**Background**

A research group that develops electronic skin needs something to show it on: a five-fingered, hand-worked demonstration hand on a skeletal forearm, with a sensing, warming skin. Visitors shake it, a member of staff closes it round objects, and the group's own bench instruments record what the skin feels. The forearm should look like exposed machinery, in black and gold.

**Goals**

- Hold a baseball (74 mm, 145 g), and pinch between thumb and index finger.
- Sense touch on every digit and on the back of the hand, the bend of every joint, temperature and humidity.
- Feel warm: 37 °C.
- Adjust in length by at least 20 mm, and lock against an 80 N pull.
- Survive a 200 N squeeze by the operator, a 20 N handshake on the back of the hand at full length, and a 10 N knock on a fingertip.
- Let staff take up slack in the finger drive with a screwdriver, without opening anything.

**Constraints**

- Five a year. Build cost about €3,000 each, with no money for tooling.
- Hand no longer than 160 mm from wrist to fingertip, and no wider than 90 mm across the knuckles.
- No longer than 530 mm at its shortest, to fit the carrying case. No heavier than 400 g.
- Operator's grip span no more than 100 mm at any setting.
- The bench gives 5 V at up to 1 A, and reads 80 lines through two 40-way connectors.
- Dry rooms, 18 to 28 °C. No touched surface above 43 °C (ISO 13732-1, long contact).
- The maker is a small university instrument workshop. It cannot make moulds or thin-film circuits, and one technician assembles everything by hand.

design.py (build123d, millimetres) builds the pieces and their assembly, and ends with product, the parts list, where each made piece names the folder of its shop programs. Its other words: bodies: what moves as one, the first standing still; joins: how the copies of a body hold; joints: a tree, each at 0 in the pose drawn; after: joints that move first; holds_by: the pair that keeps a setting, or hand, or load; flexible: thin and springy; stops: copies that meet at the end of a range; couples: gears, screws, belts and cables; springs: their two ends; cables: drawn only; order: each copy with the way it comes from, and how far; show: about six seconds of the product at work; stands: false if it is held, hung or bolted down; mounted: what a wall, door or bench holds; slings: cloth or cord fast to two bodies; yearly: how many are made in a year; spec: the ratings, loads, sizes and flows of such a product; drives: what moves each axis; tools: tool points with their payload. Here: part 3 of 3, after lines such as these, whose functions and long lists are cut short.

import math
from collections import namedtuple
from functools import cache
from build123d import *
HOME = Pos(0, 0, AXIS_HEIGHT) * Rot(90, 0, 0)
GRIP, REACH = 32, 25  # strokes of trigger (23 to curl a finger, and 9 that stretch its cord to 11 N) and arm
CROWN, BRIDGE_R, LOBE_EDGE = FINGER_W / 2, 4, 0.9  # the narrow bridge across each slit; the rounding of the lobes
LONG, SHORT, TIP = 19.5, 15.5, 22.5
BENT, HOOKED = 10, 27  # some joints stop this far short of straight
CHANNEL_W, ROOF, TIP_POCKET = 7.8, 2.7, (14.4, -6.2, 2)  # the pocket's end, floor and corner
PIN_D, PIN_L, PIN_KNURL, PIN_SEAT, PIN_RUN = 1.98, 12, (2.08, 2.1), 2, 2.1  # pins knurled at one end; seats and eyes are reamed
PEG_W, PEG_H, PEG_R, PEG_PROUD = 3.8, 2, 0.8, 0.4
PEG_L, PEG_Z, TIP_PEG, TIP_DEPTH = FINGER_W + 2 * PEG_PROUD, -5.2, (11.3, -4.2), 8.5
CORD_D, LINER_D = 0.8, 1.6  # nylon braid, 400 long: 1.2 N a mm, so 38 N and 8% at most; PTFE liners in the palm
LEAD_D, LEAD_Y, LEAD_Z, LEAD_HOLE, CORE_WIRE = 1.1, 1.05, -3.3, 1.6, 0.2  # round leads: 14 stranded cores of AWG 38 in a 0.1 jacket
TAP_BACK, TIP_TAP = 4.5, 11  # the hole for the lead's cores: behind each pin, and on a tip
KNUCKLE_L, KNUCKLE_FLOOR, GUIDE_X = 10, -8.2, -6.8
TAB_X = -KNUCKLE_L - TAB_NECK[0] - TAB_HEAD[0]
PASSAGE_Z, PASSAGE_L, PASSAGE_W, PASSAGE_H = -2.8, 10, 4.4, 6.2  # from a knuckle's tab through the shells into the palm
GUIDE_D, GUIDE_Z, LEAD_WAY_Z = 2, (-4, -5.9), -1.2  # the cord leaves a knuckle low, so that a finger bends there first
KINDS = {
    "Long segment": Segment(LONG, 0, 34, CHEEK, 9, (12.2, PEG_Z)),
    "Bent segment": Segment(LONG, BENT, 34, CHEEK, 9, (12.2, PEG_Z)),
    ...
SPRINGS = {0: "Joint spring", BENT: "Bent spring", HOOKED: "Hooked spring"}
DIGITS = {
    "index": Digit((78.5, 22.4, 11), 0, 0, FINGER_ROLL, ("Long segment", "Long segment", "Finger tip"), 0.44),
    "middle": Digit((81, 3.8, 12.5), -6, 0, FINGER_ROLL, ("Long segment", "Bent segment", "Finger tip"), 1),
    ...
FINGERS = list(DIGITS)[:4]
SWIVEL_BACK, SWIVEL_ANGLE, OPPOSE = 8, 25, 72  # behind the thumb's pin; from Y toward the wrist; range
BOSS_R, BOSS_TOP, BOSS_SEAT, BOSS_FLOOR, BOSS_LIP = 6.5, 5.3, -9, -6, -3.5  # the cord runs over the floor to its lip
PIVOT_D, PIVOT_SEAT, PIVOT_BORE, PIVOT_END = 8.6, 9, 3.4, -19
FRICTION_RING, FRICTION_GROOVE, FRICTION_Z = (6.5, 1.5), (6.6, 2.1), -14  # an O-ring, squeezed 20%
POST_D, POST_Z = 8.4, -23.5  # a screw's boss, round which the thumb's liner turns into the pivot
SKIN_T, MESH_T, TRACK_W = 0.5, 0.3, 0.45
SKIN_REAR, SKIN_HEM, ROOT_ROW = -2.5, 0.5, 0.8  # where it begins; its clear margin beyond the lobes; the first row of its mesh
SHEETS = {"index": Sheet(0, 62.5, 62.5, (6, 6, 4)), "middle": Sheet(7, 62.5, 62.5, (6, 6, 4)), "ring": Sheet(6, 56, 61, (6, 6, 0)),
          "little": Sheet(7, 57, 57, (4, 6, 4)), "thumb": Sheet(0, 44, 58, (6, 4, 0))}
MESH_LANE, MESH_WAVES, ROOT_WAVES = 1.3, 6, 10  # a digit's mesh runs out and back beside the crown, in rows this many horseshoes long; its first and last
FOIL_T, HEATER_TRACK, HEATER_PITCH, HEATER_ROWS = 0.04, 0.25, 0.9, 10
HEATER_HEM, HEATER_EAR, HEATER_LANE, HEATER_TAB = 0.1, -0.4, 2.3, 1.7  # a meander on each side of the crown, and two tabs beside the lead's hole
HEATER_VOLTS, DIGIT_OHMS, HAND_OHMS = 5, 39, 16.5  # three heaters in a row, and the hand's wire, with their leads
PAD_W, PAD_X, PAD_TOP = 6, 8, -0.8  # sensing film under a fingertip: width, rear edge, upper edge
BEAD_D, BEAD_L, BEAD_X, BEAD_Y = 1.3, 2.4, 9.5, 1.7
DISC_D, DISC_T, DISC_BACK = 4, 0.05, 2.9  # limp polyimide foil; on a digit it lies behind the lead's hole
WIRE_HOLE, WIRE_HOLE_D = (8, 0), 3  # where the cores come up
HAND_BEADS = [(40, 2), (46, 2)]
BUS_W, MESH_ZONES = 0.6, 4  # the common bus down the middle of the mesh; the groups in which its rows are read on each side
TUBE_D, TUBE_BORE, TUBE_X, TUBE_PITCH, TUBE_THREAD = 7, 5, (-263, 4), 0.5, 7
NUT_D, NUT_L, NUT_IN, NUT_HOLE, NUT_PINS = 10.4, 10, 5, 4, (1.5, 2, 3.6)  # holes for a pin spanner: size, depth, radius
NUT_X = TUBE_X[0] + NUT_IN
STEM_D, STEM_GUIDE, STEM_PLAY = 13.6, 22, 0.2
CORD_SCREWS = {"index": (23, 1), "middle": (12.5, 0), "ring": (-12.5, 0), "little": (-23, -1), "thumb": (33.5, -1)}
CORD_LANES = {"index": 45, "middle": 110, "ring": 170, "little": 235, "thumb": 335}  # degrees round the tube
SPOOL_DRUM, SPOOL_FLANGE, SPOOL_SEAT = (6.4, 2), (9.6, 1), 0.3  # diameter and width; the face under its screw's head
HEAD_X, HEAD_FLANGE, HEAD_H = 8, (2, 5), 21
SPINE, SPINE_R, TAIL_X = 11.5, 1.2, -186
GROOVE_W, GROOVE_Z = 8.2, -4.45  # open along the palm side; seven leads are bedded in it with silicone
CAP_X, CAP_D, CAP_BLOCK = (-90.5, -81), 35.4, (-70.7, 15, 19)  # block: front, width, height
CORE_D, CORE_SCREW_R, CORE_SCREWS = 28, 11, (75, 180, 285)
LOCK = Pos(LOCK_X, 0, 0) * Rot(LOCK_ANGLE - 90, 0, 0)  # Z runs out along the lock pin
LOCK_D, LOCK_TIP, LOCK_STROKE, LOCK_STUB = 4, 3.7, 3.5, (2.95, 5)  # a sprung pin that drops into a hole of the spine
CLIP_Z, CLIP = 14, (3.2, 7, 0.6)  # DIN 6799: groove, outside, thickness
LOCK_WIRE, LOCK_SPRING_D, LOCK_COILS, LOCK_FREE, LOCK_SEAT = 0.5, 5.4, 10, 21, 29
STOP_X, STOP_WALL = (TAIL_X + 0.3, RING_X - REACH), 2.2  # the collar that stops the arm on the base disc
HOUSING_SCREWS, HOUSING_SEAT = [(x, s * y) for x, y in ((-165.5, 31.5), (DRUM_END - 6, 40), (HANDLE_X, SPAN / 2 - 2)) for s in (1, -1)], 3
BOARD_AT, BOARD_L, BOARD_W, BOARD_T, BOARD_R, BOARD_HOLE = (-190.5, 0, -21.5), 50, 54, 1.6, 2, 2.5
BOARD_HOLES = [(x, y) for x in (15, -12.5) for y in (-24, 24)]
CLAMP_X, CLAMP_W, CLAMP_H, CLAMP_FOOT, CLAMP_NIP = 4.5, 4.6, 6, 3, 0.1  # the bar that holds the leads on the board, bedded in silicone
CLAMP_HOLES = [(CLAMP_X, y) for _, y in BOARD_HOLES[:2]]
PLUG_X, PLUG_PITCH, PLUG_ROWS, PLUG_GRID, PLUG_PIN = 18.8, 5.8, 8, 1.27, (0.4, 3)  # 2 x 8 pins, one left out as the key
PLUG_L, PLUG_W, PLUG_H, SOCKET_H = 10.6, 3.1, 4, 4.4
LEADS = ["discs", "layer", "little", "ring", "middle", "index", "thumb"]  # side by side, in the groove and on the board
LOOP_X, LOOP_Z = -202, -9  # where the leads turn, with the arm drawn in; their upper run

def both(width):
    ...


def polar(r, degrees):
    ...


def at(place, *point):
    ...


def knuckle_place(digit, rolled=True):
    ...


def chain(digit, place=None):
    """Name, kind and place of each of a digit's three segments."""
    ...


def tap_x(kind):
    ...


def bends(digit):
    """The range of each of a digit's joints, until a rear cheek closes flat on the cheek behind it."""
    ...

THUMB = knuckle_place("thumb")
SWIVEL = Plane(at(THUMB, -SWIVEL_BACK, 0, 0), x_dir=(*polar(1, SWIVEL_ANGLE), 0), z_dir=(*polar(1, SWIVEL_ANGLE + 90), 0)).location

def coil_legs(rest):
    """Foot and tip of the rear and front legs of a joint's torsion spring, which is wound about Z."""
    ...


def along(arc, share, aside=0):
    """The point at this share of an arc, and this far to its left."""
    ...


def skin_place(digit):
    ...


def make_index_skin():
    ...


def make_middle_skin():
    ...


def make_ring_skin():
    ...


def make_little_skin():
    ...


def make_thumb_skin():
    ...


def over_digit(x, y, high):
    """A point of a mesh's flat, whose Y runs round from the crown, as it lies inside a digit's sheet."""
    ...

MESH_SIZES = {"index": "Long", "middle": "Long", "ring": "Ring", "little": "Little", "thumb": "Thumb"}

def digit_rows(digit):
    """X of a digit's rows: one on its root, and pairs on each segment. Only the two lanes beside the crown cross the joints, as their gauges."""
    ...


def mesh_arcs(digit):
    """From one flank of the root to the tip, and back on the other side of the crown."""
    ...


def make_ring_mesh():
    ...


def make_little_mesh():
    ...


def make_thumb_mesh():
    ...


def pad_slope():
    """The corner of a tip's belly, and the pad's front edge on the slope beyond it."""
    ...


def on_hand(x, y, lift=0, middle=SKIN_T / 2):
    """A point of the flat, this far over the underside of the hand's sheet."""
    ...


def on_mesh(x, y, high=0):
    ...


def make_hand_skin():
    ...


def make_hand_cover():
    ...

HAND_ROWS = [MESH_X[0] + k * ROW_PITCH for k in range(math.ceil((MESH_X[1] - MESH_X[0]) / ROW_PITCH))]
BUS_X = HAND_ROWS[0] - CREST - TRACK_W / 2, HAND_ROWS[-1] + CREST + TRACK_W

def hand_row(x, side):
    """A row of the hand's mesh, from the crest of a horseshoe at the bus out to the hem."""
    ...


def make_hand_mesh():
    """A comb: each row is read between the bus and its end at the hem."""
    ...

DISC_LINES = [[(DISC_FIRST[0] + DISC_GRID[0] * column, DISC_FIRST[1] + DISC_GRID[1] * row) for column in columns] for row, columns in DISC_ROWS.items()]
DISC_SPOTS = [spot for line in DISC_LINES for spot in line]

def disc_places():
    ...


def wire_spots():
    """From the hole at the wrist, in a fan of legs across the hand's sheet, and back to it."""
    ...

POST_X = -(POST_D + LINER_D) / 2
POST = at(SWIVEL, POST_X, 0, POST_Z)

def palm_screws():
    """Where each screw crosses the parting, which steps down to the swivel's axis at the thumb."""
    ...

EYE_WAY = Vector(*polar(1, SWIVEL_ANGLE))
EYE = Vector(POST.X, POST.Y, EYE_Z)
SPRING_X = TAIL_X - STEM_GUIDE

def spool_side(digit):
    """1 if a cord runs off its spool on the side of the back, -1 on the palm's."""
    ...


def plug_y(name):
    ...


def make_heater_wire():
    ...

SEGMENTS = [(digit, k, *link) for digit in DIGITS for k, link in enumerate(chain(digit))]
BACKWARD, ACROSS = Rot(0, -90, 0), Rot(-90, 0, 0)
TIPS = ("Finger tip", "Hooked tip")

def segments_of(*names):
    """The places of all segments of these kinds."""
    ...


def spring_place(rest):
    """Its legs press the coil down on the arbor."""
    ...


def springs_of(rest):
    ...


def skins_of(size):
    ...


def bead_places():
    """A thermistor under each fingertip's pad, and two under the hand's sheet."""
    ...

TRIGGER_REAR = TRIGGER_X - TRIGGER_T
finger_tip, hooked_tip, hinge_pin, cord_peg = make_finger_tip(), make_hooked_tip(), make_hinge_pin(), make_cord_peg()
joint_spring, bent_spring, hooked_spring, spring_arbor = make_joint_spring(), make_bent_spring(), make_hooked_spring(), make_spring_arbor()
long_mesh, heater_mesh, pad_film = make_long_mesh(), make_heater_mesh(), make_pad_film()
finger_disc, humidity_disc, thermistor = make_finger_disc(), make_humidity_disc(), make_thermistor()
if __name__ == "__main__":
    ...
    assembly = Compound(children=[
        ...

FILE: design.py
        *[place * ACROSS * Pos(0, 0, -PIN_L / 2) * hinge_pin for place in segments_of(*KINDS)],  # Hinge pin
        *[place * ACROSS * spring_arbor for place in segments_of(*KINDS)],  # Spring arbor
        *[place * joint_spring for place in springs_of(0)],  # Joint spring
        *[place * bent_spring for place in springs_of(BENT)],  # Bent spring
        *[place * hooked_spring for place in springs_of(HOOKED)],  # Hooked spring
        *[HOME * place * Pos(kind.peg[0], 0, kind.peg[1]) * ACROSS * cord_peg for *_, kind, place in SEGMENTS],  # Cord peg
        *[HOME * place * Pos(tap_x(kind), 0, 0) * heater_mesh for *_, kind, place in SEGMENTS],  # Heater mesh
        *[HOME * place * Pos(tap_x(kind) - DISC_BACK, 0, 0) * finger_disc for *_, kind, place in SEGMENTS],  # Finger disc
        *[place * thermistor for place in bead_places()],  # Thermistor
        *[place * pad_film for place in segments_of(*TIPS)],  # Pad film
        HOME * skin_place("index") * make_index_skin(),  # Index skin-1
        HOME * skin_place("middle") * make_middle_skin(),  # Middle skin-1
        HOME * skin_place("ring") * make_ring_skin(),  # Ring skin-1
        HOME * skin_place("little") * make_little_skin(),  # Little skin-1
        HOME * skin_place("thumb") * make_thumb_skin(),  # Thumb skin-1
        *[place * long_mesh for place in skins_of("Long")],  # Long mesh
        skins_of("Ring")[0] * make_ring_mesh(),  # Ring mesh-1
        skins_of("Little")[0] * make_little_mesh(),  # Little mesh-1
        skins_of("Thumb")[0] * make_thumb_mesh(),  # Thumb mesh-1
        HOME * make_heater_wire(),  # Heater wire-1
        HOME * make_hand_skin(),  # Hand skin-1
        HOME * make_hand_mesh(),  # Hand mesh-1
        *[HOME * place * humidity_disc for place in disc_places()],  # Humidity disc
        HOME * make_hand_cover(),  # Hand cover-1
    ])


# ---------------------------------------------------------------- product
BLACK, GOLD, ANODISED, BRONZE, AMBER = "#1b1b1f plastic", "#c9a55a paint", "#c9a55a anodised aluminium", "#7a645a plastic", "#96786a plastic"
NYLON, ALUMINIUM, BRASS, FOIL = "PA12", "aluminium 6061-T6", "brass C360", "stainless steel 304"
MADE = [
    (NYLON, BLACK, ["Back housing", "Palm housing", "Base disc", "Ribbed sleeve", "Spine", "Ball stub", "Small cylinder", "Stop collar", "Trigger",
                    "Cord spool", "Lead clamp", "Back shell", "Palm shell",
                    "Knuckle", "Little knuckle", "Thumb root", *KINDS]),
    (NYLON, GOLD, ["Rear hub", "Front cap", "Fin piston", "Crank piston", "Back cuff", "Palm cuff"]),
    (ALUMINIUM, ANODISED, ["Base ring", "Lock knob", "Fin barrel", "Crank barrel", "Fin stay", "Crank stay", "Cylinder nose", "Core tube", "Cord peg"]),
    (BRASS, "brass", ["Lock pin", "Tube nut", "Spring arbor"]),
    ("spring steel", "steel", ["Return spring", "Lock spring", *SPRINGS.values()]),
    ("silicone", "clear", ["Hand skin", "Hand cover", "Index skin", "Middle skin", "Ring skin", "Little skin", "Thumb skin"]),
    ("silicone", BRONZE, ["Hand mesh", "Long mesh", "Ring mesh", "Little mesh", "Thumb mesh", "Pad film"]),  # carbon-filled
    (FOIL, "gold", ["Heater mesh"]),
    ("FR4", "green plastic", ["Lead board"]),
]
BOUGHT = {"Housing screw": "TAPPING 2.9x9.5", "Core screw": "TAPPING 2.9x13", "Board screw": "TAPPING 2.2x6.5", "Cord screw": "TAPPING 2.2x6.5",
          "Cotter screw": "TAPPING 2.2x19", "Palm screw": "TAPPING 2.2x9.5", "Barrel screw": "ISO4762 M2.5x10", "Lock clip": "DIN6799 3.2",
          "Clamp screw": "TAPPING 2.2x9.5", "Friction ring": "ORING 6.5x1.5"}
THREADS = {
    "Core tube": [{"male": True, "d": TUBE_D, "pitch": TUBE_PITCH, "from": [0, 0, 0], "to": [0, 0, TUBE_THREAD]}],
    "Tube nut": [{"male": False, "d": TUBE_D, "pitch": TUBE_PITCH, "from": [0, 0, 0], "to": [0, 0, NUT_IN + 1]}],
}
JOINT_NAMES = ("knuckle", "middle joint", "end joint")
LINK_NAMES = ("base", "middle", "tip")
ROOTS = dict(zip(DIGITS, ("Knuckle-1", "Knuckle-2", "Knuckle-3", "Little knuckle-1", "Thumb root-1")))


def world(point, place=Location()):
    return [round(v, 3) for v in at(HOME * place, *point)]


def way(vector, place=Location()):
    return [round(v, 4) for v in (at(HOME * place, *vector) - at(HOME * place, 0, 0, 0)).normalized()]


def copies(name, count):
    return [f"{name}-{k + 1}" for k in range(count)]


def numbered(names):
    return [f"{name}-{names[:k + 1].count(name)}" for k, name in enumerate(names)]


def named_links():
    """For each segment: its body, the body it hangs on, its joint, and the copies that go with it."""
    pieces = [{"segment": name, "spring": SPRINGS[kind.rest], "pin": "Hinge pin", "arbor": "Spring arbor", "peg": "Cord peg", "disc": "Finger disc",
               "heater": "Heater mesh"} for _, _, name, kind, _ in SEGMENTS]
    links = []
    for i, (digit, k, _, kind, place) in enumerate(SEGMENTS):
        links.append({"digit": digit, "k": k, "kind": kind, "place": place, "body": f"{digit} {LINK_NAMES[k]}", "joint": f"{digit} {JOINT_NAMES[k]}",
                      "bend": bends(digit)[k], "on": links[-1]["body"] if k else "arm" if digit in FINGERS else "thumb root",
                      "carrier": links[-1]["segment"] if k else ROOTS[digit], **{key: numbered([p[key] for p in pieces])[i] for key in pieces[i]}})
    return links


LINKS = named_links()
LINKS_OF = {digit: [s for s in LINKS if s["digit"] == digit] for digit in DIGITS}
HAND_DISCS, SPOOLS = copies("Humidity disc", len(DISC_SPOTS)), copies("Cord spool", len(DIGITS))
SOCKETS, PLUGS = copies("Lead socket", len(LEADS)), copies("Lead plug", len(LEADS))
BEADS = copies("Thermistor", len(DIGITS) + len(HAND_BEADS))
PADS = {digit: (pad, bead) for digit, pad, bead in zip(DIGITS, copies("Pad film", len(DIGITS)), BEADS)}
SKINS = {digit: f"{digit.capitalize()} skin-1" for digit in DIGITS}
MESHES = dict(zip(DIGITS, numbered([f"{size} mesh" for size in MESH_SIZES.values()])))
FORE, AFT, UP, DOWN = (1, 0, 0), (-1, 0, 0), (0, 0, 1), (0, 0, -1)


def stop(body, point, heading, place=Location()):
    return [body, world(point, place), way(heading, place)]


def cable(d, finish, *through):
    return {"d": d, "finish": finish, "through": list(through)}


def round_post(d, y):
    """The way of the thumb's liner or lead round the post."""
    return [stop("arm", (POST_X + x, y, POST_Z + z), (-z, 0, x), SWIVEL) for x, z in (polar((POST_D + d) / 2 + 0.1, a) for a in (-105, -50, 0))]


def through_palm(digit):
    """The way of a cord and its liner, from the tube's mouth to the digit."""
    mouth, root = stop("arm", (TUBE_X[1] + 1, *polar(1.5, CORD_LANES[digit])), FORE), knuckle_place(digit)
    if digit not in FINGERS:
        return [mouth, *round_post(LINER_D, -1), stop("arm", (0.5, 0.3, PIVOT_END + 1), UP, SWIVEL), stop("thumb root", (0.6, 0.3, BOSS_SEAT), UP, SWIVEL)]
    slope = (GUIDE_X - TAB_X, 0, GUIDE_Z[1] - GUIDE_Z[0])
    return [mouth, *[stop("arm", EYE + EYE_WAY * k * POST_D / 2, EYE_WAY) for k in (-1, 1) if digit == "index"],
            stop("arm", (TAB_X - 5, 0, PASSAGE_Z - 1.2), FORE, root), *[stop("arm", (x, 0, z), slope, root) for x, z in zip((TAB_X, GUIDE_X), GUIDE_Z)]]


def cord(digit):
    """From its knot and a turn and a half on its spool, up the core tube and over the pegs, to a loop round the tip's peg."""
    (y, z), side, lane = CORD_SCREWS[digit], spool_side(digit), polar(1.2, CORD_LANES[digit])
    out, r, face = math.copysign(1, y), (SPOOL_DRUM[0] + CORD_D) / 2, TRIGGER_REAR - CORD_D / 2
    mouth = Vector(0, out * math.sqrt((STEM_D / 2) ** 2 - (z + side * r) ** 2), z + side * r)
    lip = mouth * (NUT_D - CORD_D) / STEM_D
    wound = [stop("grip", (face - CORD_D * angle / 360, y + out * r * s, z + side * r * c), (0, -out * c, side * s))
             for angle in range(540, -1, -60) for c, s in [polar(1, angle)]]
    ends = [stop("grip", (TRIGGER_REAR - SPOOL_DRUM[1] - SPOOL_FLANGE[1], y, z - side * (r + 0.2)), FORE), *wound,
            stop("grip", mouth + (face, 0, 0), (0, -out, 0)), stop("grip", lip + (TRIGGER_REAR + 1.2, 0, 0), FORE),
            stop("arm", (NUT_X - NUT_L, *lane), FORE), stop("arm", (0, *lane), FORE)]
    floor = [stop("thumb root", (x, 0, BOSS_FLOOR + 0.7), FORE, THUMB) for x in (-TAP_BACK - 1.5, BOSS_LIP) if digit not in FINGERS]
    pegs = [stop(s["body"], (s["kind"].peg[0], 0, s["kind"].peg[1] + (PEG_H + CORD_D) / 2), FORE, s["place"]) for s in LINKS_OF[digit]]
    return cable(CORD_D, "black plastic", *ends, *through_palm(digit), *floor, *pegs)


def taps(digit):
    """Where cores leave a digit's lead: in its root, and in each segment."""
    root = stop("arm", (GUIDE_X, 0, LEAD_WAY_Z), FORE, knuckle_place(digit)) if digit in FINGERS else stop("thumb root", (-TAP_BACK - 1.5, 0, LEAD_Z), FORE, THUMB)
    return [root, *[stop(s["body"], (tap_x(s["kind"]) - 2, 0, -0.5), FORE, s["place"]) for s in LINKS_OF[digit]]]


def lead_side(name):
    """The hand's two leads come up side by side."""
    return both(LEAD_D)[LEADS.index(name)]


def lead_lane(name):
    """Where a lead lies across the spine's groove."""
    return plug_y(name) / PLUG_PITCH * GROOVE_W / len(LEADS)


def lead(name):
    """From its keyed plug under the clamp, in a rolling loop to the spine's groove, and on to a digit's root or the back of the hand."""
    y, top, z = plug_y(name), BOARD_AT[2] + BOARD_T, GROOVE_Z - LEAD_D / 2 - 0.05
    lane, low = lead_lane(name), top + LEAD_D / 2
    plug, clamp, rise = BOARD_AT[0] + PLUG_X - PLUG_L / 2, BOARD_AT[0] + CLAMP_X, LOOP_Z - low
    through = [*[stop("frame", (plug + x, y, top + SOCKET_H + PLUG_H / 2), AFT) for x in (2, 0)],
               *[stop("frame", (clamp - x, y, low), AFT) for x in both(CLAMP_W)], stop("frame", (LOOP_X, y, low), AFT),
               stop("frame", (LOOP_X - rise / 2, (y + lane) / 2, low + rise / 2), (0, lane - y, rise)), stop("arm", (LOOP_X, lane, LOOP_Z), FORE),
               stop("arm", (TAIL_X - 2, lane, LOOP_Z), FORE), stop("arm", (STOP_X[1], lane, z), FORE), stop("arm", (HEAD_X + 1, lane, z), FORE)]
    if name not in DIGITS:
        through += [stop("arm", (HEAD_X + 7, lane, 2), UP), stop("arm", on_hand(*WIRE_HOLE, -4) + (0, lead_side(name), 0), UP),
                    stop("arm", on_hand(*WIRE_HOLE) + (0, lead_side(name), 0), UP)]
    elif name in FINGERS:
        through += [stop("arm", POST + (2, -POST_D / 2 - 1.5, 5), EYE_WAY)] * (name == "index")
        through += [stop("arm", (TAB_X - 5, 0, LEAD_WAY_Z), FORE, knuckle_place(name)), taps(name)[0]]
    else:
        through += [*round_post(LEAD_D, -2.4), stop("arm", (-0.1, -1, PIVOT_END + 1), UP, SWIVEL), stop("thumb root", (-0.1, -1, BOSS_SEAT + 2), UP, SWIVEL),
                    taps(name)[0]]
    return cable(LEAD_D, "brown plastic", *through)


def cores(runs):
    return [cable(CORE_WIRE, "brown plastic", *run) for run in runs]


def digit_cores(digit):
    """The lead under each pin, and the cores that leave it. At the root: to both ends of the mesh. In each segment: to heater and disc; in the first two
    also to both lanes of the mesh, so that each stretch of it spans one joint. Last, to pad and thermistor."""
    links, sheet, points, arcs = LINKS_OF[digit], skin_place(digit), taps(digit), mesh_arcs(digit)
    root, tip = links[0]["on"], links[-1]
    on_track = lambda body, x, y: stop(body, over_digit(x, y, 0), (0, y, 0) if abs(y) < CROWN else DOWN, sheet)
    up = [stop(root, (-TAP_BACK, 0, z), UP, knuckle_place(digit)) for z in (ROOF, CROWN)]
    runs = [[points[0], *up, *[on_track(root, x, side * arcs[0].start[1] * share) for x, share in ((-1, 0.4), (-1, 0.8), (ROOT_ROW, 1))]] for side in (1, -1)]
    for s, tap in zip(links, points[1:]):
        x, pin = tap_x(s["kind"]), sum(link["kind"].length for link in links[:s["k"]])
        up = [stop(s["body"], (x, 0, z), UP, s["place"]) for z in (ROOF, CROWN)]
        on_back = lambda ahead, y: stop(s["body"], (x + ahead, y, math.sqrt((CROWN + FOIL_T) ** 2 - y ** 2)), (ahead, y, 0), s["place"])
        row = min(digit_rows(digit), key=lambda row: abs(row - pin - x))
        runs += [[tap, *up, on_back(DISC_D / 4 - DISC_BACK, 0)], *[[up[-1], on_back(LEAD_HOLE / 2, y)] for y in both(2 * HEATER_TAB)],
                 *[[up[-1], on_track(s["body"], row, y)] for y in both(2 * MESH_LANE) if s is not tip]]
    here, floor = lambda point, heading: stop(tip["body"], point, heading, tip["place"]), -tip["kind"].depth
    behind = lambda y: [points[-1], here((PAD_X, y, TIP_PEG[1]), DOWN)]
    runs += [[*behind(BEAD_Y), here((BEAD_X, BEAD_Y, floor + BEAD_L), DOWN)],
             [*behind(-BEAD_Y), *[here((BEAD_X, -BEAD_Y, z), DOWN) for z in (TIP_POCKET[1], floor)]],
             [points[-1], *[here((x, 0, PAD_TOP - 1), FORE) for x in (TIP_POCKET[0], pad_slope()[1].X - 0.7)]]]
    across = [cable(LEAD_D, "brown plastic", a, stop(s["on"], (0, LEAD_Y, LEAD_Z), FORE, s["place"]), b) for s, a, b in zip(links, points, points[1:])]
    return [*across, *cores(runs)]


def hand_cores():
    """Cores from the hole at the wrist, in the bond line under the mesh: along its bus, along the ends of each zone's rows and to the
    heater's ends; and on top of the mesh, from disc to disc. The thermistors' stay in the shell."""
    def over(a, b, high=0):
        steps = math.ceil(math.dist(a, b) / 4)
        spots = [on_mesh(*(u + (v - u) * k / steps for u, v in zip(a, b)), high) for k in range(steps + 1)]
        return [stop("arm", p, after - before) for before, p, after in zip([spots[0], *spots], spots, [*spots[1:], spots[-1]])]

    mouth = stop("arm", on_hand(*WIRE_HOLE), UP)
    runs = [[mouth, *over(WIRE_HOLE, (BUS_X[1], 0))[1:]]]
    for side in (1, -1):
        ends, count = [along(hand_row(x, side)[-1], 1) for x in HAND_ROWS], math.ceil(len(HAND_ROWS) / MESH_ZONES)
        for zone in (ends[k:k + count] for k in range(0, len(ends), count)):
            runs += [[mouth, *over(WIRE_HOLE, zone[0])[1:]], [over(*zone[:2])[0], *[over(a, b)[-1] for a, b in zip(zone, zone[1:])]]]
    for line in DISC_LINES:
        pads = [[(x + ahead, y) for ahead in both(DISC_D - 1)] for x, y in line]
        runs += [[mouth, *over(WIRE_HOLE, pads[0][0], MESH_T)[1:]], *[over(a[1], b[0], MESH_T) for a, b in zip(pads, pads[1:])]]
    runs += [[mouth, stop("arm", end, end - on_hand(*WIRE_HOLE))] for end in (wire_spots()[0], wire_spots()[-1])]
    runs += [[stop("arm", (HEAD_X + 7, lead_lane(name), 2), UP), *[stop("arm", on_hand(*spot) - (0, 0, z), UP) for z in (7, BEAD_L)]]
             for name, spot in zip(LEADS, HAND_BEADS)]
    return cores(runs)


def put(names, heading, travel, place=Location()):
    return {"put": [names] if isinstance(names, str) else names, "from": way(heading, place), "travel": travel}


def digit_steps(digit):
    """A digit is pinned together from its knuckle outward. Each spring is pushed up between the prongs with its arbor."""
    links, (pad, bead), tip = LINKS_OF[digit], PADS[digit], LINKS_OF[digit][-1]["place"]
    steps = []
    for s in links:
        slant = 0.25 if s["carrier"] == ROOTS["thumb"] else -0.15 if s is links[-1] else 0
        steps += [put(s["segment"], FORE, 25, s["place"]), put(f"@{s['joint']} spring", (slant, 0, -1), 16, s["place"]), put(s["pin"], (0, 1, 0), 20, s["place"])]
    return [*steps, *[put(s["peg"], (0, 1, 0), 16, s["place"]) for s in links], *[put(s[foil], UP, 10, s["place"]) for foil in ("heater", "disc") for s in links],
            put(bead, DOWN, 6, tip), put(pad, (1, 0, -1.5), 10, tip), put(f"@{digit} skin", UP, 35, skin_place(digit))]


ORDER = [
    *[{"group": f"{s['joint']} spring", "steps": [{"put": [s["spring"]]}, put(s["arbor"], (0, 1, 0), 5, s["place"])]} for s in LINKS],
    *[{"group": f"{digit} skin", "steps": [{"put": [SKINS[digit]]}, put(MESHES[digit], DOWN, 30, skin_place(digit))]} for digit in DIGITS],
    {"group": "hand skin", "steps": [{"put": ["Hand skin-1"]}, put("Heater wire-1", UP, 30), put("Hand mesh-1", UP, 30), put(HAND_DISCS, UP, 30),
                                     put("Hand cover-1", UP, 30)]},
    *[{"group": f, "steps": [{"put": [ROOTS[f]]}, *digit_steps(f)]} for f in FINGERS],
    {"group": "thumb", "steps": [{"put": [ROOTS["thumb"]]}, put("Friction ring-1", DOWN, 8, SWIVEL), *digit_steps("thumb")]},
    {"group": "spine", "steps": [{"put": ["Spine-1"]}, put("Core tube-1", AFT, 195)]},
    {"group": "cylinder", "steps": [{"put": ["Small cylinder-1"]}, put("Cylinder nose-1", FORE, 6)]},
    {"group": "arm", "steps": [
        {"put": ["Back shell-1"]}, *[put(f"@{digit}", DOWN, 45) for digit in DIGITS], put("@spine", DOWN, 45),
        put("Palm shell-1", DOWN, 50), put(copies("Palm screw", len(palm_screws())), DOWN, 25),
        put("Back cuff-1", UP, 20), put("Palm cuff-1", DOWN, 20), put("@cylinder", (0, -1, 0), 15), put("Fin piston-1", (0, 1, 0), 10),
        put("Crank piston-1", (0, -1, 0), 20),
        put(BEADS[len(DIGITS):], UP, 10), put("@hand skin", UP, 40)]},
    {"group": "fin barrel", "steps": [{"put": ["Fin barrel-1"]}, put("Fin stay-1", (0, -1, 0), 5)]},
    {"group": "crank barrel", "steps": [{"put": ["Crank barrel-1"]}, put("Crank stay-1", (0, 1, 0), 5)]},
    {"group": "lock", "steps": [{"put": ["Lock pin-1"]}, put("Lock knob-1", UP, 8, LOCK)]},
    # The leads are plugged in and clamped while the palm housing lies beside the arm, just before it is closed
    {"group": "palm housing", "steps": [{"put": ["Palm housing-1"]}, {"put": ["Lead board-1"], "path": [[3, 0, 0], [30 * v for v in way(UP)]]},
                                        put(copies("Board screw", len(BOARD_HOLES)), UP, 30), put(SOCKETS, UP, 10), put(PLUGS, UP, 10),
                                        put("Lead clamp-1", UP, 30), put(copies("Clamp screw", len(CLAMP_HOLES)), UP, 30)]},
    {"put": ["Front cap-1"]}, put("Ribbed sleeve-1", AFT, 75), put("Ball stub-1", UP, 12), put("Rear hub-1", AFT, 20),
    put("@fin barrel", (0, 1, 0), 10), put("@crank barrel", (0, -1, 0), 10),
    put("Base disc-1", AFT, 10), put(copies("Core screw", len(CORE_SCREWS)) + copies("Barrel screw", 2), AFT, 30), put("Base ring-1", AFT, 20),
    # The leads' plugs are passed through cap and disc one by one, ahead of the spine
    put("@arm", FORE, 195), put("Lock spring-1", AFT, 15), put("@lock", UP, 45, LOCK), put("Lock clip-1", AFT, 15),
    put("Stop collar-1", AFT, 80), put("Cotter screw-1", (0, 1, 0), 25),
    put("Trigger-1", AFT, 75), put("Return spring-1", AFT, 75), put("Tube nut-1", AFT, 30),
    put(SPOOLS, AFT, 10), put(copies("Cord screw", len(DIGITS)), AFT, 10),
    put("@palm housing", DOWN, 45), put("Back housing-1", UP, 45), put(copies("Housing screw", len(HOUSING_SCREWS)), DOWN, 40),
]

product = {
    "name": "Sensing-skin hand on a hand-worked forearm",
    "yearly": 5,  # a laboratory demonstrator
    "pieces": {
        **{name: {"folder": name.lower().replace(" ", "_"), "material": material, "finish": finish,
                  **({"threads": THREADS[name]} if name in THREADS else {})} for material, finish, names in MADE for name in names},
        **{name: {"bought": size} for name, size in BOUGHT.items()},
        "Hinge pin": {"bought": "knurled pin 2 x 12", "material": "stainless steel 304", "finish": "blackened steel", "grams": 0.3},
        **{name: {"bought": f"flexible capacitive humidity sensor on polyimide foil, 4 x 0.05, two pads, {how}", "material": "polyimide", "finish": AMBER,
                  "grams": 0.001} for name, how in (("Humidity disc", "laid flat"), ("Finger disc", "laid round a digit"))},
        "Lead socket": {"bought": "socket strip 2 x 8, 1.27 pitch, 1 A, one way blanked", "material": "PBT-GF30", "finish": "black plastic", "grams": 0.25},
        "Lead plug": {"bought": "solder-cup plug 2 x 8 with potting shell, 1.27 pitch, 1 A, one pin left out", "material": "PBT-GF30",
                      "finish": "black plastic", "grams": 0.25},
        "Thermistor": {"bought": "glass bead NTC thermistor 10k 1%, 1.3 x 2.4", "material": "glass", "finish": "black plastic", "grams": 0.01},
        "Heater wire": {"bought": "enamelled stainless heating wire 0.2, 0.25 over its enamel, 5 V 1.5 W", "material": FOIL, "finish": "gold", "grams": 0.2,
                        "flexible": True},
    },
    "bodies": {
        "frame": [],
        "lock": ["Lock pin-1", "Lock knob-1", "Lock clip-1"],
        "arm": ["Spine-1", "Core tube-1", "Tube nut-1", "Fin piston-1", "Crank piston-1", "Small cylinder-1", "Cylinder nose-1", "Back cuff-1", "Palm cuff-1",
                "Stop collar-1", "Cotter screw-1", "Return spring-1", "Back shell-1", "Palm shell-1", *copies("Palm screw", len(palm_screws())),
                *[ROOTS[f] for f in FINGERS], "Hand skin-1", "Heater wire-1", "Hand mesh-1", "Hand cover-1", *BEADS[len(DIGITS):], *HAND_DISCS,
                *[s[key] for s in LINKS if s["on"] == "arm" for key in ("pin", "arbor", "spring")]],
        "grip": ["Trigger-1", *SPOOLS, *copies("Cord screw", len(DIGITS))],
        "thumb root": [ROOTS["thumb"], "Friction ring-1", *[LINKS_OF["thumb"][0][key] for key in ("pin", "arbor", "spring")]],
        **{s["body"]: [s["segment"], s["peg"], s["heater"], s["disc"],
                       *[layer[s["digit"]] for layer in (SKINS, MESHES) if s["k"] == 0], *PADS[s["digit"]] * (s["kind"].length == TIP),
                       *[n[key] for n in LINKS if n["on"] == s["body"] for key in ("pin", "arbor", "spring")]] for s in LINKS},
    },
    "joins": [
        # Silicone is bonded with RTV silicone adhesive, on nylon and aluminium after a silane primer; cores with a silver-filled one; the rest with epoxy
        *[[s["pin"], s["carrier"], "press"] for s in LINKS], *[[s[key], s["segment"], "glue"] for s in LINKS for key in ("peg", "heater", "disc")],
        *[[MESHES[digit], SKINS[digit], "glue"] for digit in DIGITS],
        *[[SKINS[digit], LINKS_OF[digit][0]["peg"], "glue"] for digit in DIGITS],
        *[[name, LINKS_OF[digit][-1]["segment"], "glue"] for digit, names in PADS.items() for name in names],
        ["Hand skin-1", "Back shell-1", "glue"], ["Heater wire-1", "Hand skin-1", "glue"], ["Hand mesh-1", "Hand skin-1", "glue"],
        ["Hand cover-1", "Hand mesh-1", "glue"],
        *[[bead, "Back shell-1", "glue"] for bead in BEADS[len(DIGITS):]], ["Back cuff-1", "Palm cuff-1", "glue"],
        # The spine's head and the knuckles' tabs are bedded in epoxy, which fills their sockets' play. The palm shell is waxed, so that it comes off again
        *[[name, "Back shell-1", "glue"] for name in ("Spine-1", *[ROOTS[f] for f in FINGERS])],
        *[join for socket, plug in zip(SOCKETS, PLUGS) for join in ([socket, "Lead board-1", "solder"], [plug, socket, "press"])],
        *[[name, "Spine-1", "glue"] for name in ("Core tube-1", "Fin piston-1", "Crank piston-1", "Small cylinder-1")],
        ["Cylinder nose-1", "Small cylinder-1", "glue"],
        ["Fin stay-1", "Fin barrel-1", "glue"], ["Crank stay-1", "Crank barrel-1", "glue"], ["Lock knob-1", "Lock pin-1", "glue"],
        ["Ball stub-1", "Front cap-1", "glue"],
        # Removable thread lock
        ["Barrel screw-1", "Fin barrel-1", "glue"], ["Barrel screw-2", "Crank barrel-1", "glue"], ["Tube nut-1", "Core tube-1", "glue"],
    ],
    "joints": [
        {"name": "lock", "type": "slide", "on": "frame", "moves": "lock", "at": world((0, 0, CLIP_Z), LOCK), "axis": way(UP, LOCK), "range": [0, LOCK_STROKE]},
        {"name": "reach", "type": "slide", "on": "frame", "moves": "arm", "at": world((CAP_X[1], 0, 0)), "axis": way(FORE), "range": [0, REACH],
         "after": {"lock": LOCK_STROKE}, "holds_by": ["Lock pin-1", "Spine-1"]},
        {"name": "grip", "type": "slide", "on": "arm", "moves": "grip", "at": world((TAIL_X, 0, 0)), "axis": way(AFT), "range": [0, GRIP]},
        {"name": "opposition", "type": "hinge", "on": "arm", "moves": "thumb root", "at": world((0, 0, FRICTION_Z), SWIVEL), "axis": way(UP, SWIVEL),
         "range": [0, OPPOSE], "holds_by": ["Friction ring-1", "Back shell-1"]},
        *[{"name": s["joint"], "type": "hinge", "on": s["on"], "moves": s["body"], "at": world((0, 0, 0), s["place"]),
           "axis": way((0, 1, 0), s["place"]), "range": [0, s["bend"]]} for s in LINKS],
    ],
    "stops": [
        *[{"joint": "lock", "at": end, "between": ["Lock clip-1", "Base disc-1"]} for end in (0, LOCK_STROKE)],
        {"joint": "reach", "at": 0, "between": ["Spine-1", "Front cap-1"]}, {"joint": "reach", "at": REACH, "between": ["Stop collar-1", "Base disc-1"]},
        {"joint": "grip", "at": 0, "between": ["Trigger-1", "Spine-1"]}, {"joint": "grip", "at": GRIP, "between": ["Trigger-1", "Tube nut-1"]},
        {"joint": "opposition", "at": 0, "between": ["Thumb root-1", "Palm shell-1"]},
        {"joint": "opposition", "at": OPPOSE, "between": ["Thumb root-1", "Back shell-1"]},
        *[{"joint": s["joint"], "at": 0, "between": [s["segment"], s["carrier"]]} for s in LINKS],
        *[{"joint": s["joint"], "at": s["bend"], "between": [s["segment"], s["carrier"]]} for s in LINKS if s["digit"] in FINGERS],
    ],
    # A digit's joints share one cord, whose stretch takes up the stroke that is left when it meets something. The thumb's cord is set 8 slack, so that
    # in an empty hand thumb and index finger meet in a pinch, and the other three close on to the palm. Even ratios to that pose
    "couples": [{"follows": s["joint"], "drive": "grip", "ratio": s["bend"] * DIGITS[s["digit"]].shut / GRIP, "cable": True} for s in LINKS],
    "drives": [],  # it has no motor: the operator's hands work trigger, lock, arm and thumb
    # A digit's sheet is bonded in the same way to its other pegs and to its root. It stretches over the joints, and folds beside them
    "slings": [[layer[digit], links[0]["on"], links[2 if layer is SKINS or SHEETS[digit].rows[2] else 1]["body"]]
               for digit, links in LINKS_OF.items() for layer in (SKINS, MESHES)],
    "springs": [
        {"copy": "Return spring-1", "from": ["arm", world((NUT_X, 0, 0))], "to": ["grip", world((SPRING_X, 0, 0))]},
        {"copy": "Lock spring-1", "from": ["lock", world((0, 0, CLIP_Z + CLIP[2]), LOCK)], "to": ["frame", world((0, 0, LOCK_SEAT), LOCK)]},
        *[{"copy": s["spring"], "from": [s["on"], world(rear[1], place)], "to": [s["body"], world(front[1], place)]}
          for s in LINKS for rear, front, place in [(*coil_legs(s["kind"].rest), s["place"] * spring_place(s["kind"].rest))]],
    ],
    # One rail: 5 V, 0.94 A from the bench supply at the lead board's supply socket, through a 1.25 A fuse. Heaters, side by side: each digit's three
    # (39 ohms) and the hand's wire (16.5 ohms). Two MOSFETs in a row switch them: one holds 37 C, the other cuts out at 41 C. Each has its own
    # thermistor under the hand's sheet, on its own two cores and plug, and a window comparator that also turns it off if these are open or shorted.
    # The slide switch feeds the comparators.
    # Sensors: 79 lines, each to a pin of its own in the two instrument sockets, and on to the bench's multiplexer; no two leads share one.
    # A digit has a common and 11 lines: six taps on its mesh, three discs, pad and thermistor. The hand's mesh has nine. The hand's 25 discs
    # have five rows and five columns to themselves, and are read by a three-terminal capacitance meter with the idle ones on its guard, the 80th pin.
    "cables": [*map(cord, DIGITS), *[cable(LINER_D, "white plastic", *through_palm(digit)) for digit in DIGITS], *map(lead, LEADS),
               *[core for digit in DIGITS for core in digit_cores(digit)], *hand_cores()],
    "tools": [{"on": "Palm shell-1", "at": world((72, 6, -36)), "payload_kg": 0.145}],  # a baseball, with the thumb swung over and 80 N on the trigger
    "order": ORDER,

    "show": [{"move": move, "seconds": seconds} for move, seconds in (
        ({"lock": LOCK_STROKE}, 0.3), ({"reach": REACH}, 0.6), ({"lock": 0}, 0.2), ({"grip": GRIP}, 1.3), ({"grip": 0}, 1),
        ({"opposition": OPPOSE}, 0.7), ({"grip": GRIP}, 1.3), ({"grip": 0}, 1), ({"opposition": 0}, 0.6),
        ({"lock": LOCK_STROKE}, 0.3), ({"reach": 0}, 0.6), ({"lock": 0}, 0.2))],
    "stands": False,
    "mounted": ["Back housing-1", "Palm housing-1"],  # not bolted down but held in the operator's hand
    "spec": {
        "grams": 320,
        "volts": HEATER_VOLTS, "watts": 4.7, "hot": {name: 37 for name in ("Heater wire-1", *[s["heater"] for s in LINKS])},  # body heat
        "work": [{"drive": "grip", "by": "hand", "out": "middle knuckle", "travel": bends("middle")[0], "newtons": 50}],
        "loads": [{"joint": "grip", "newtons": 200}, {"joint": "reach", "newtons": 80},  # a hand's full squeeze, a firm pull on the arm
                  {"on": "Back shell-1", "newtons": 20, "way": way(DOWN), "at": world((60, 0, 19))},  # a handshake
                  {"on": "Finger tip-2", "newtons": 10, "way": way(UP), "at": world((TIP - 4, 0, -7), chain("middle")[2][2])}],  # a knock
    },
}
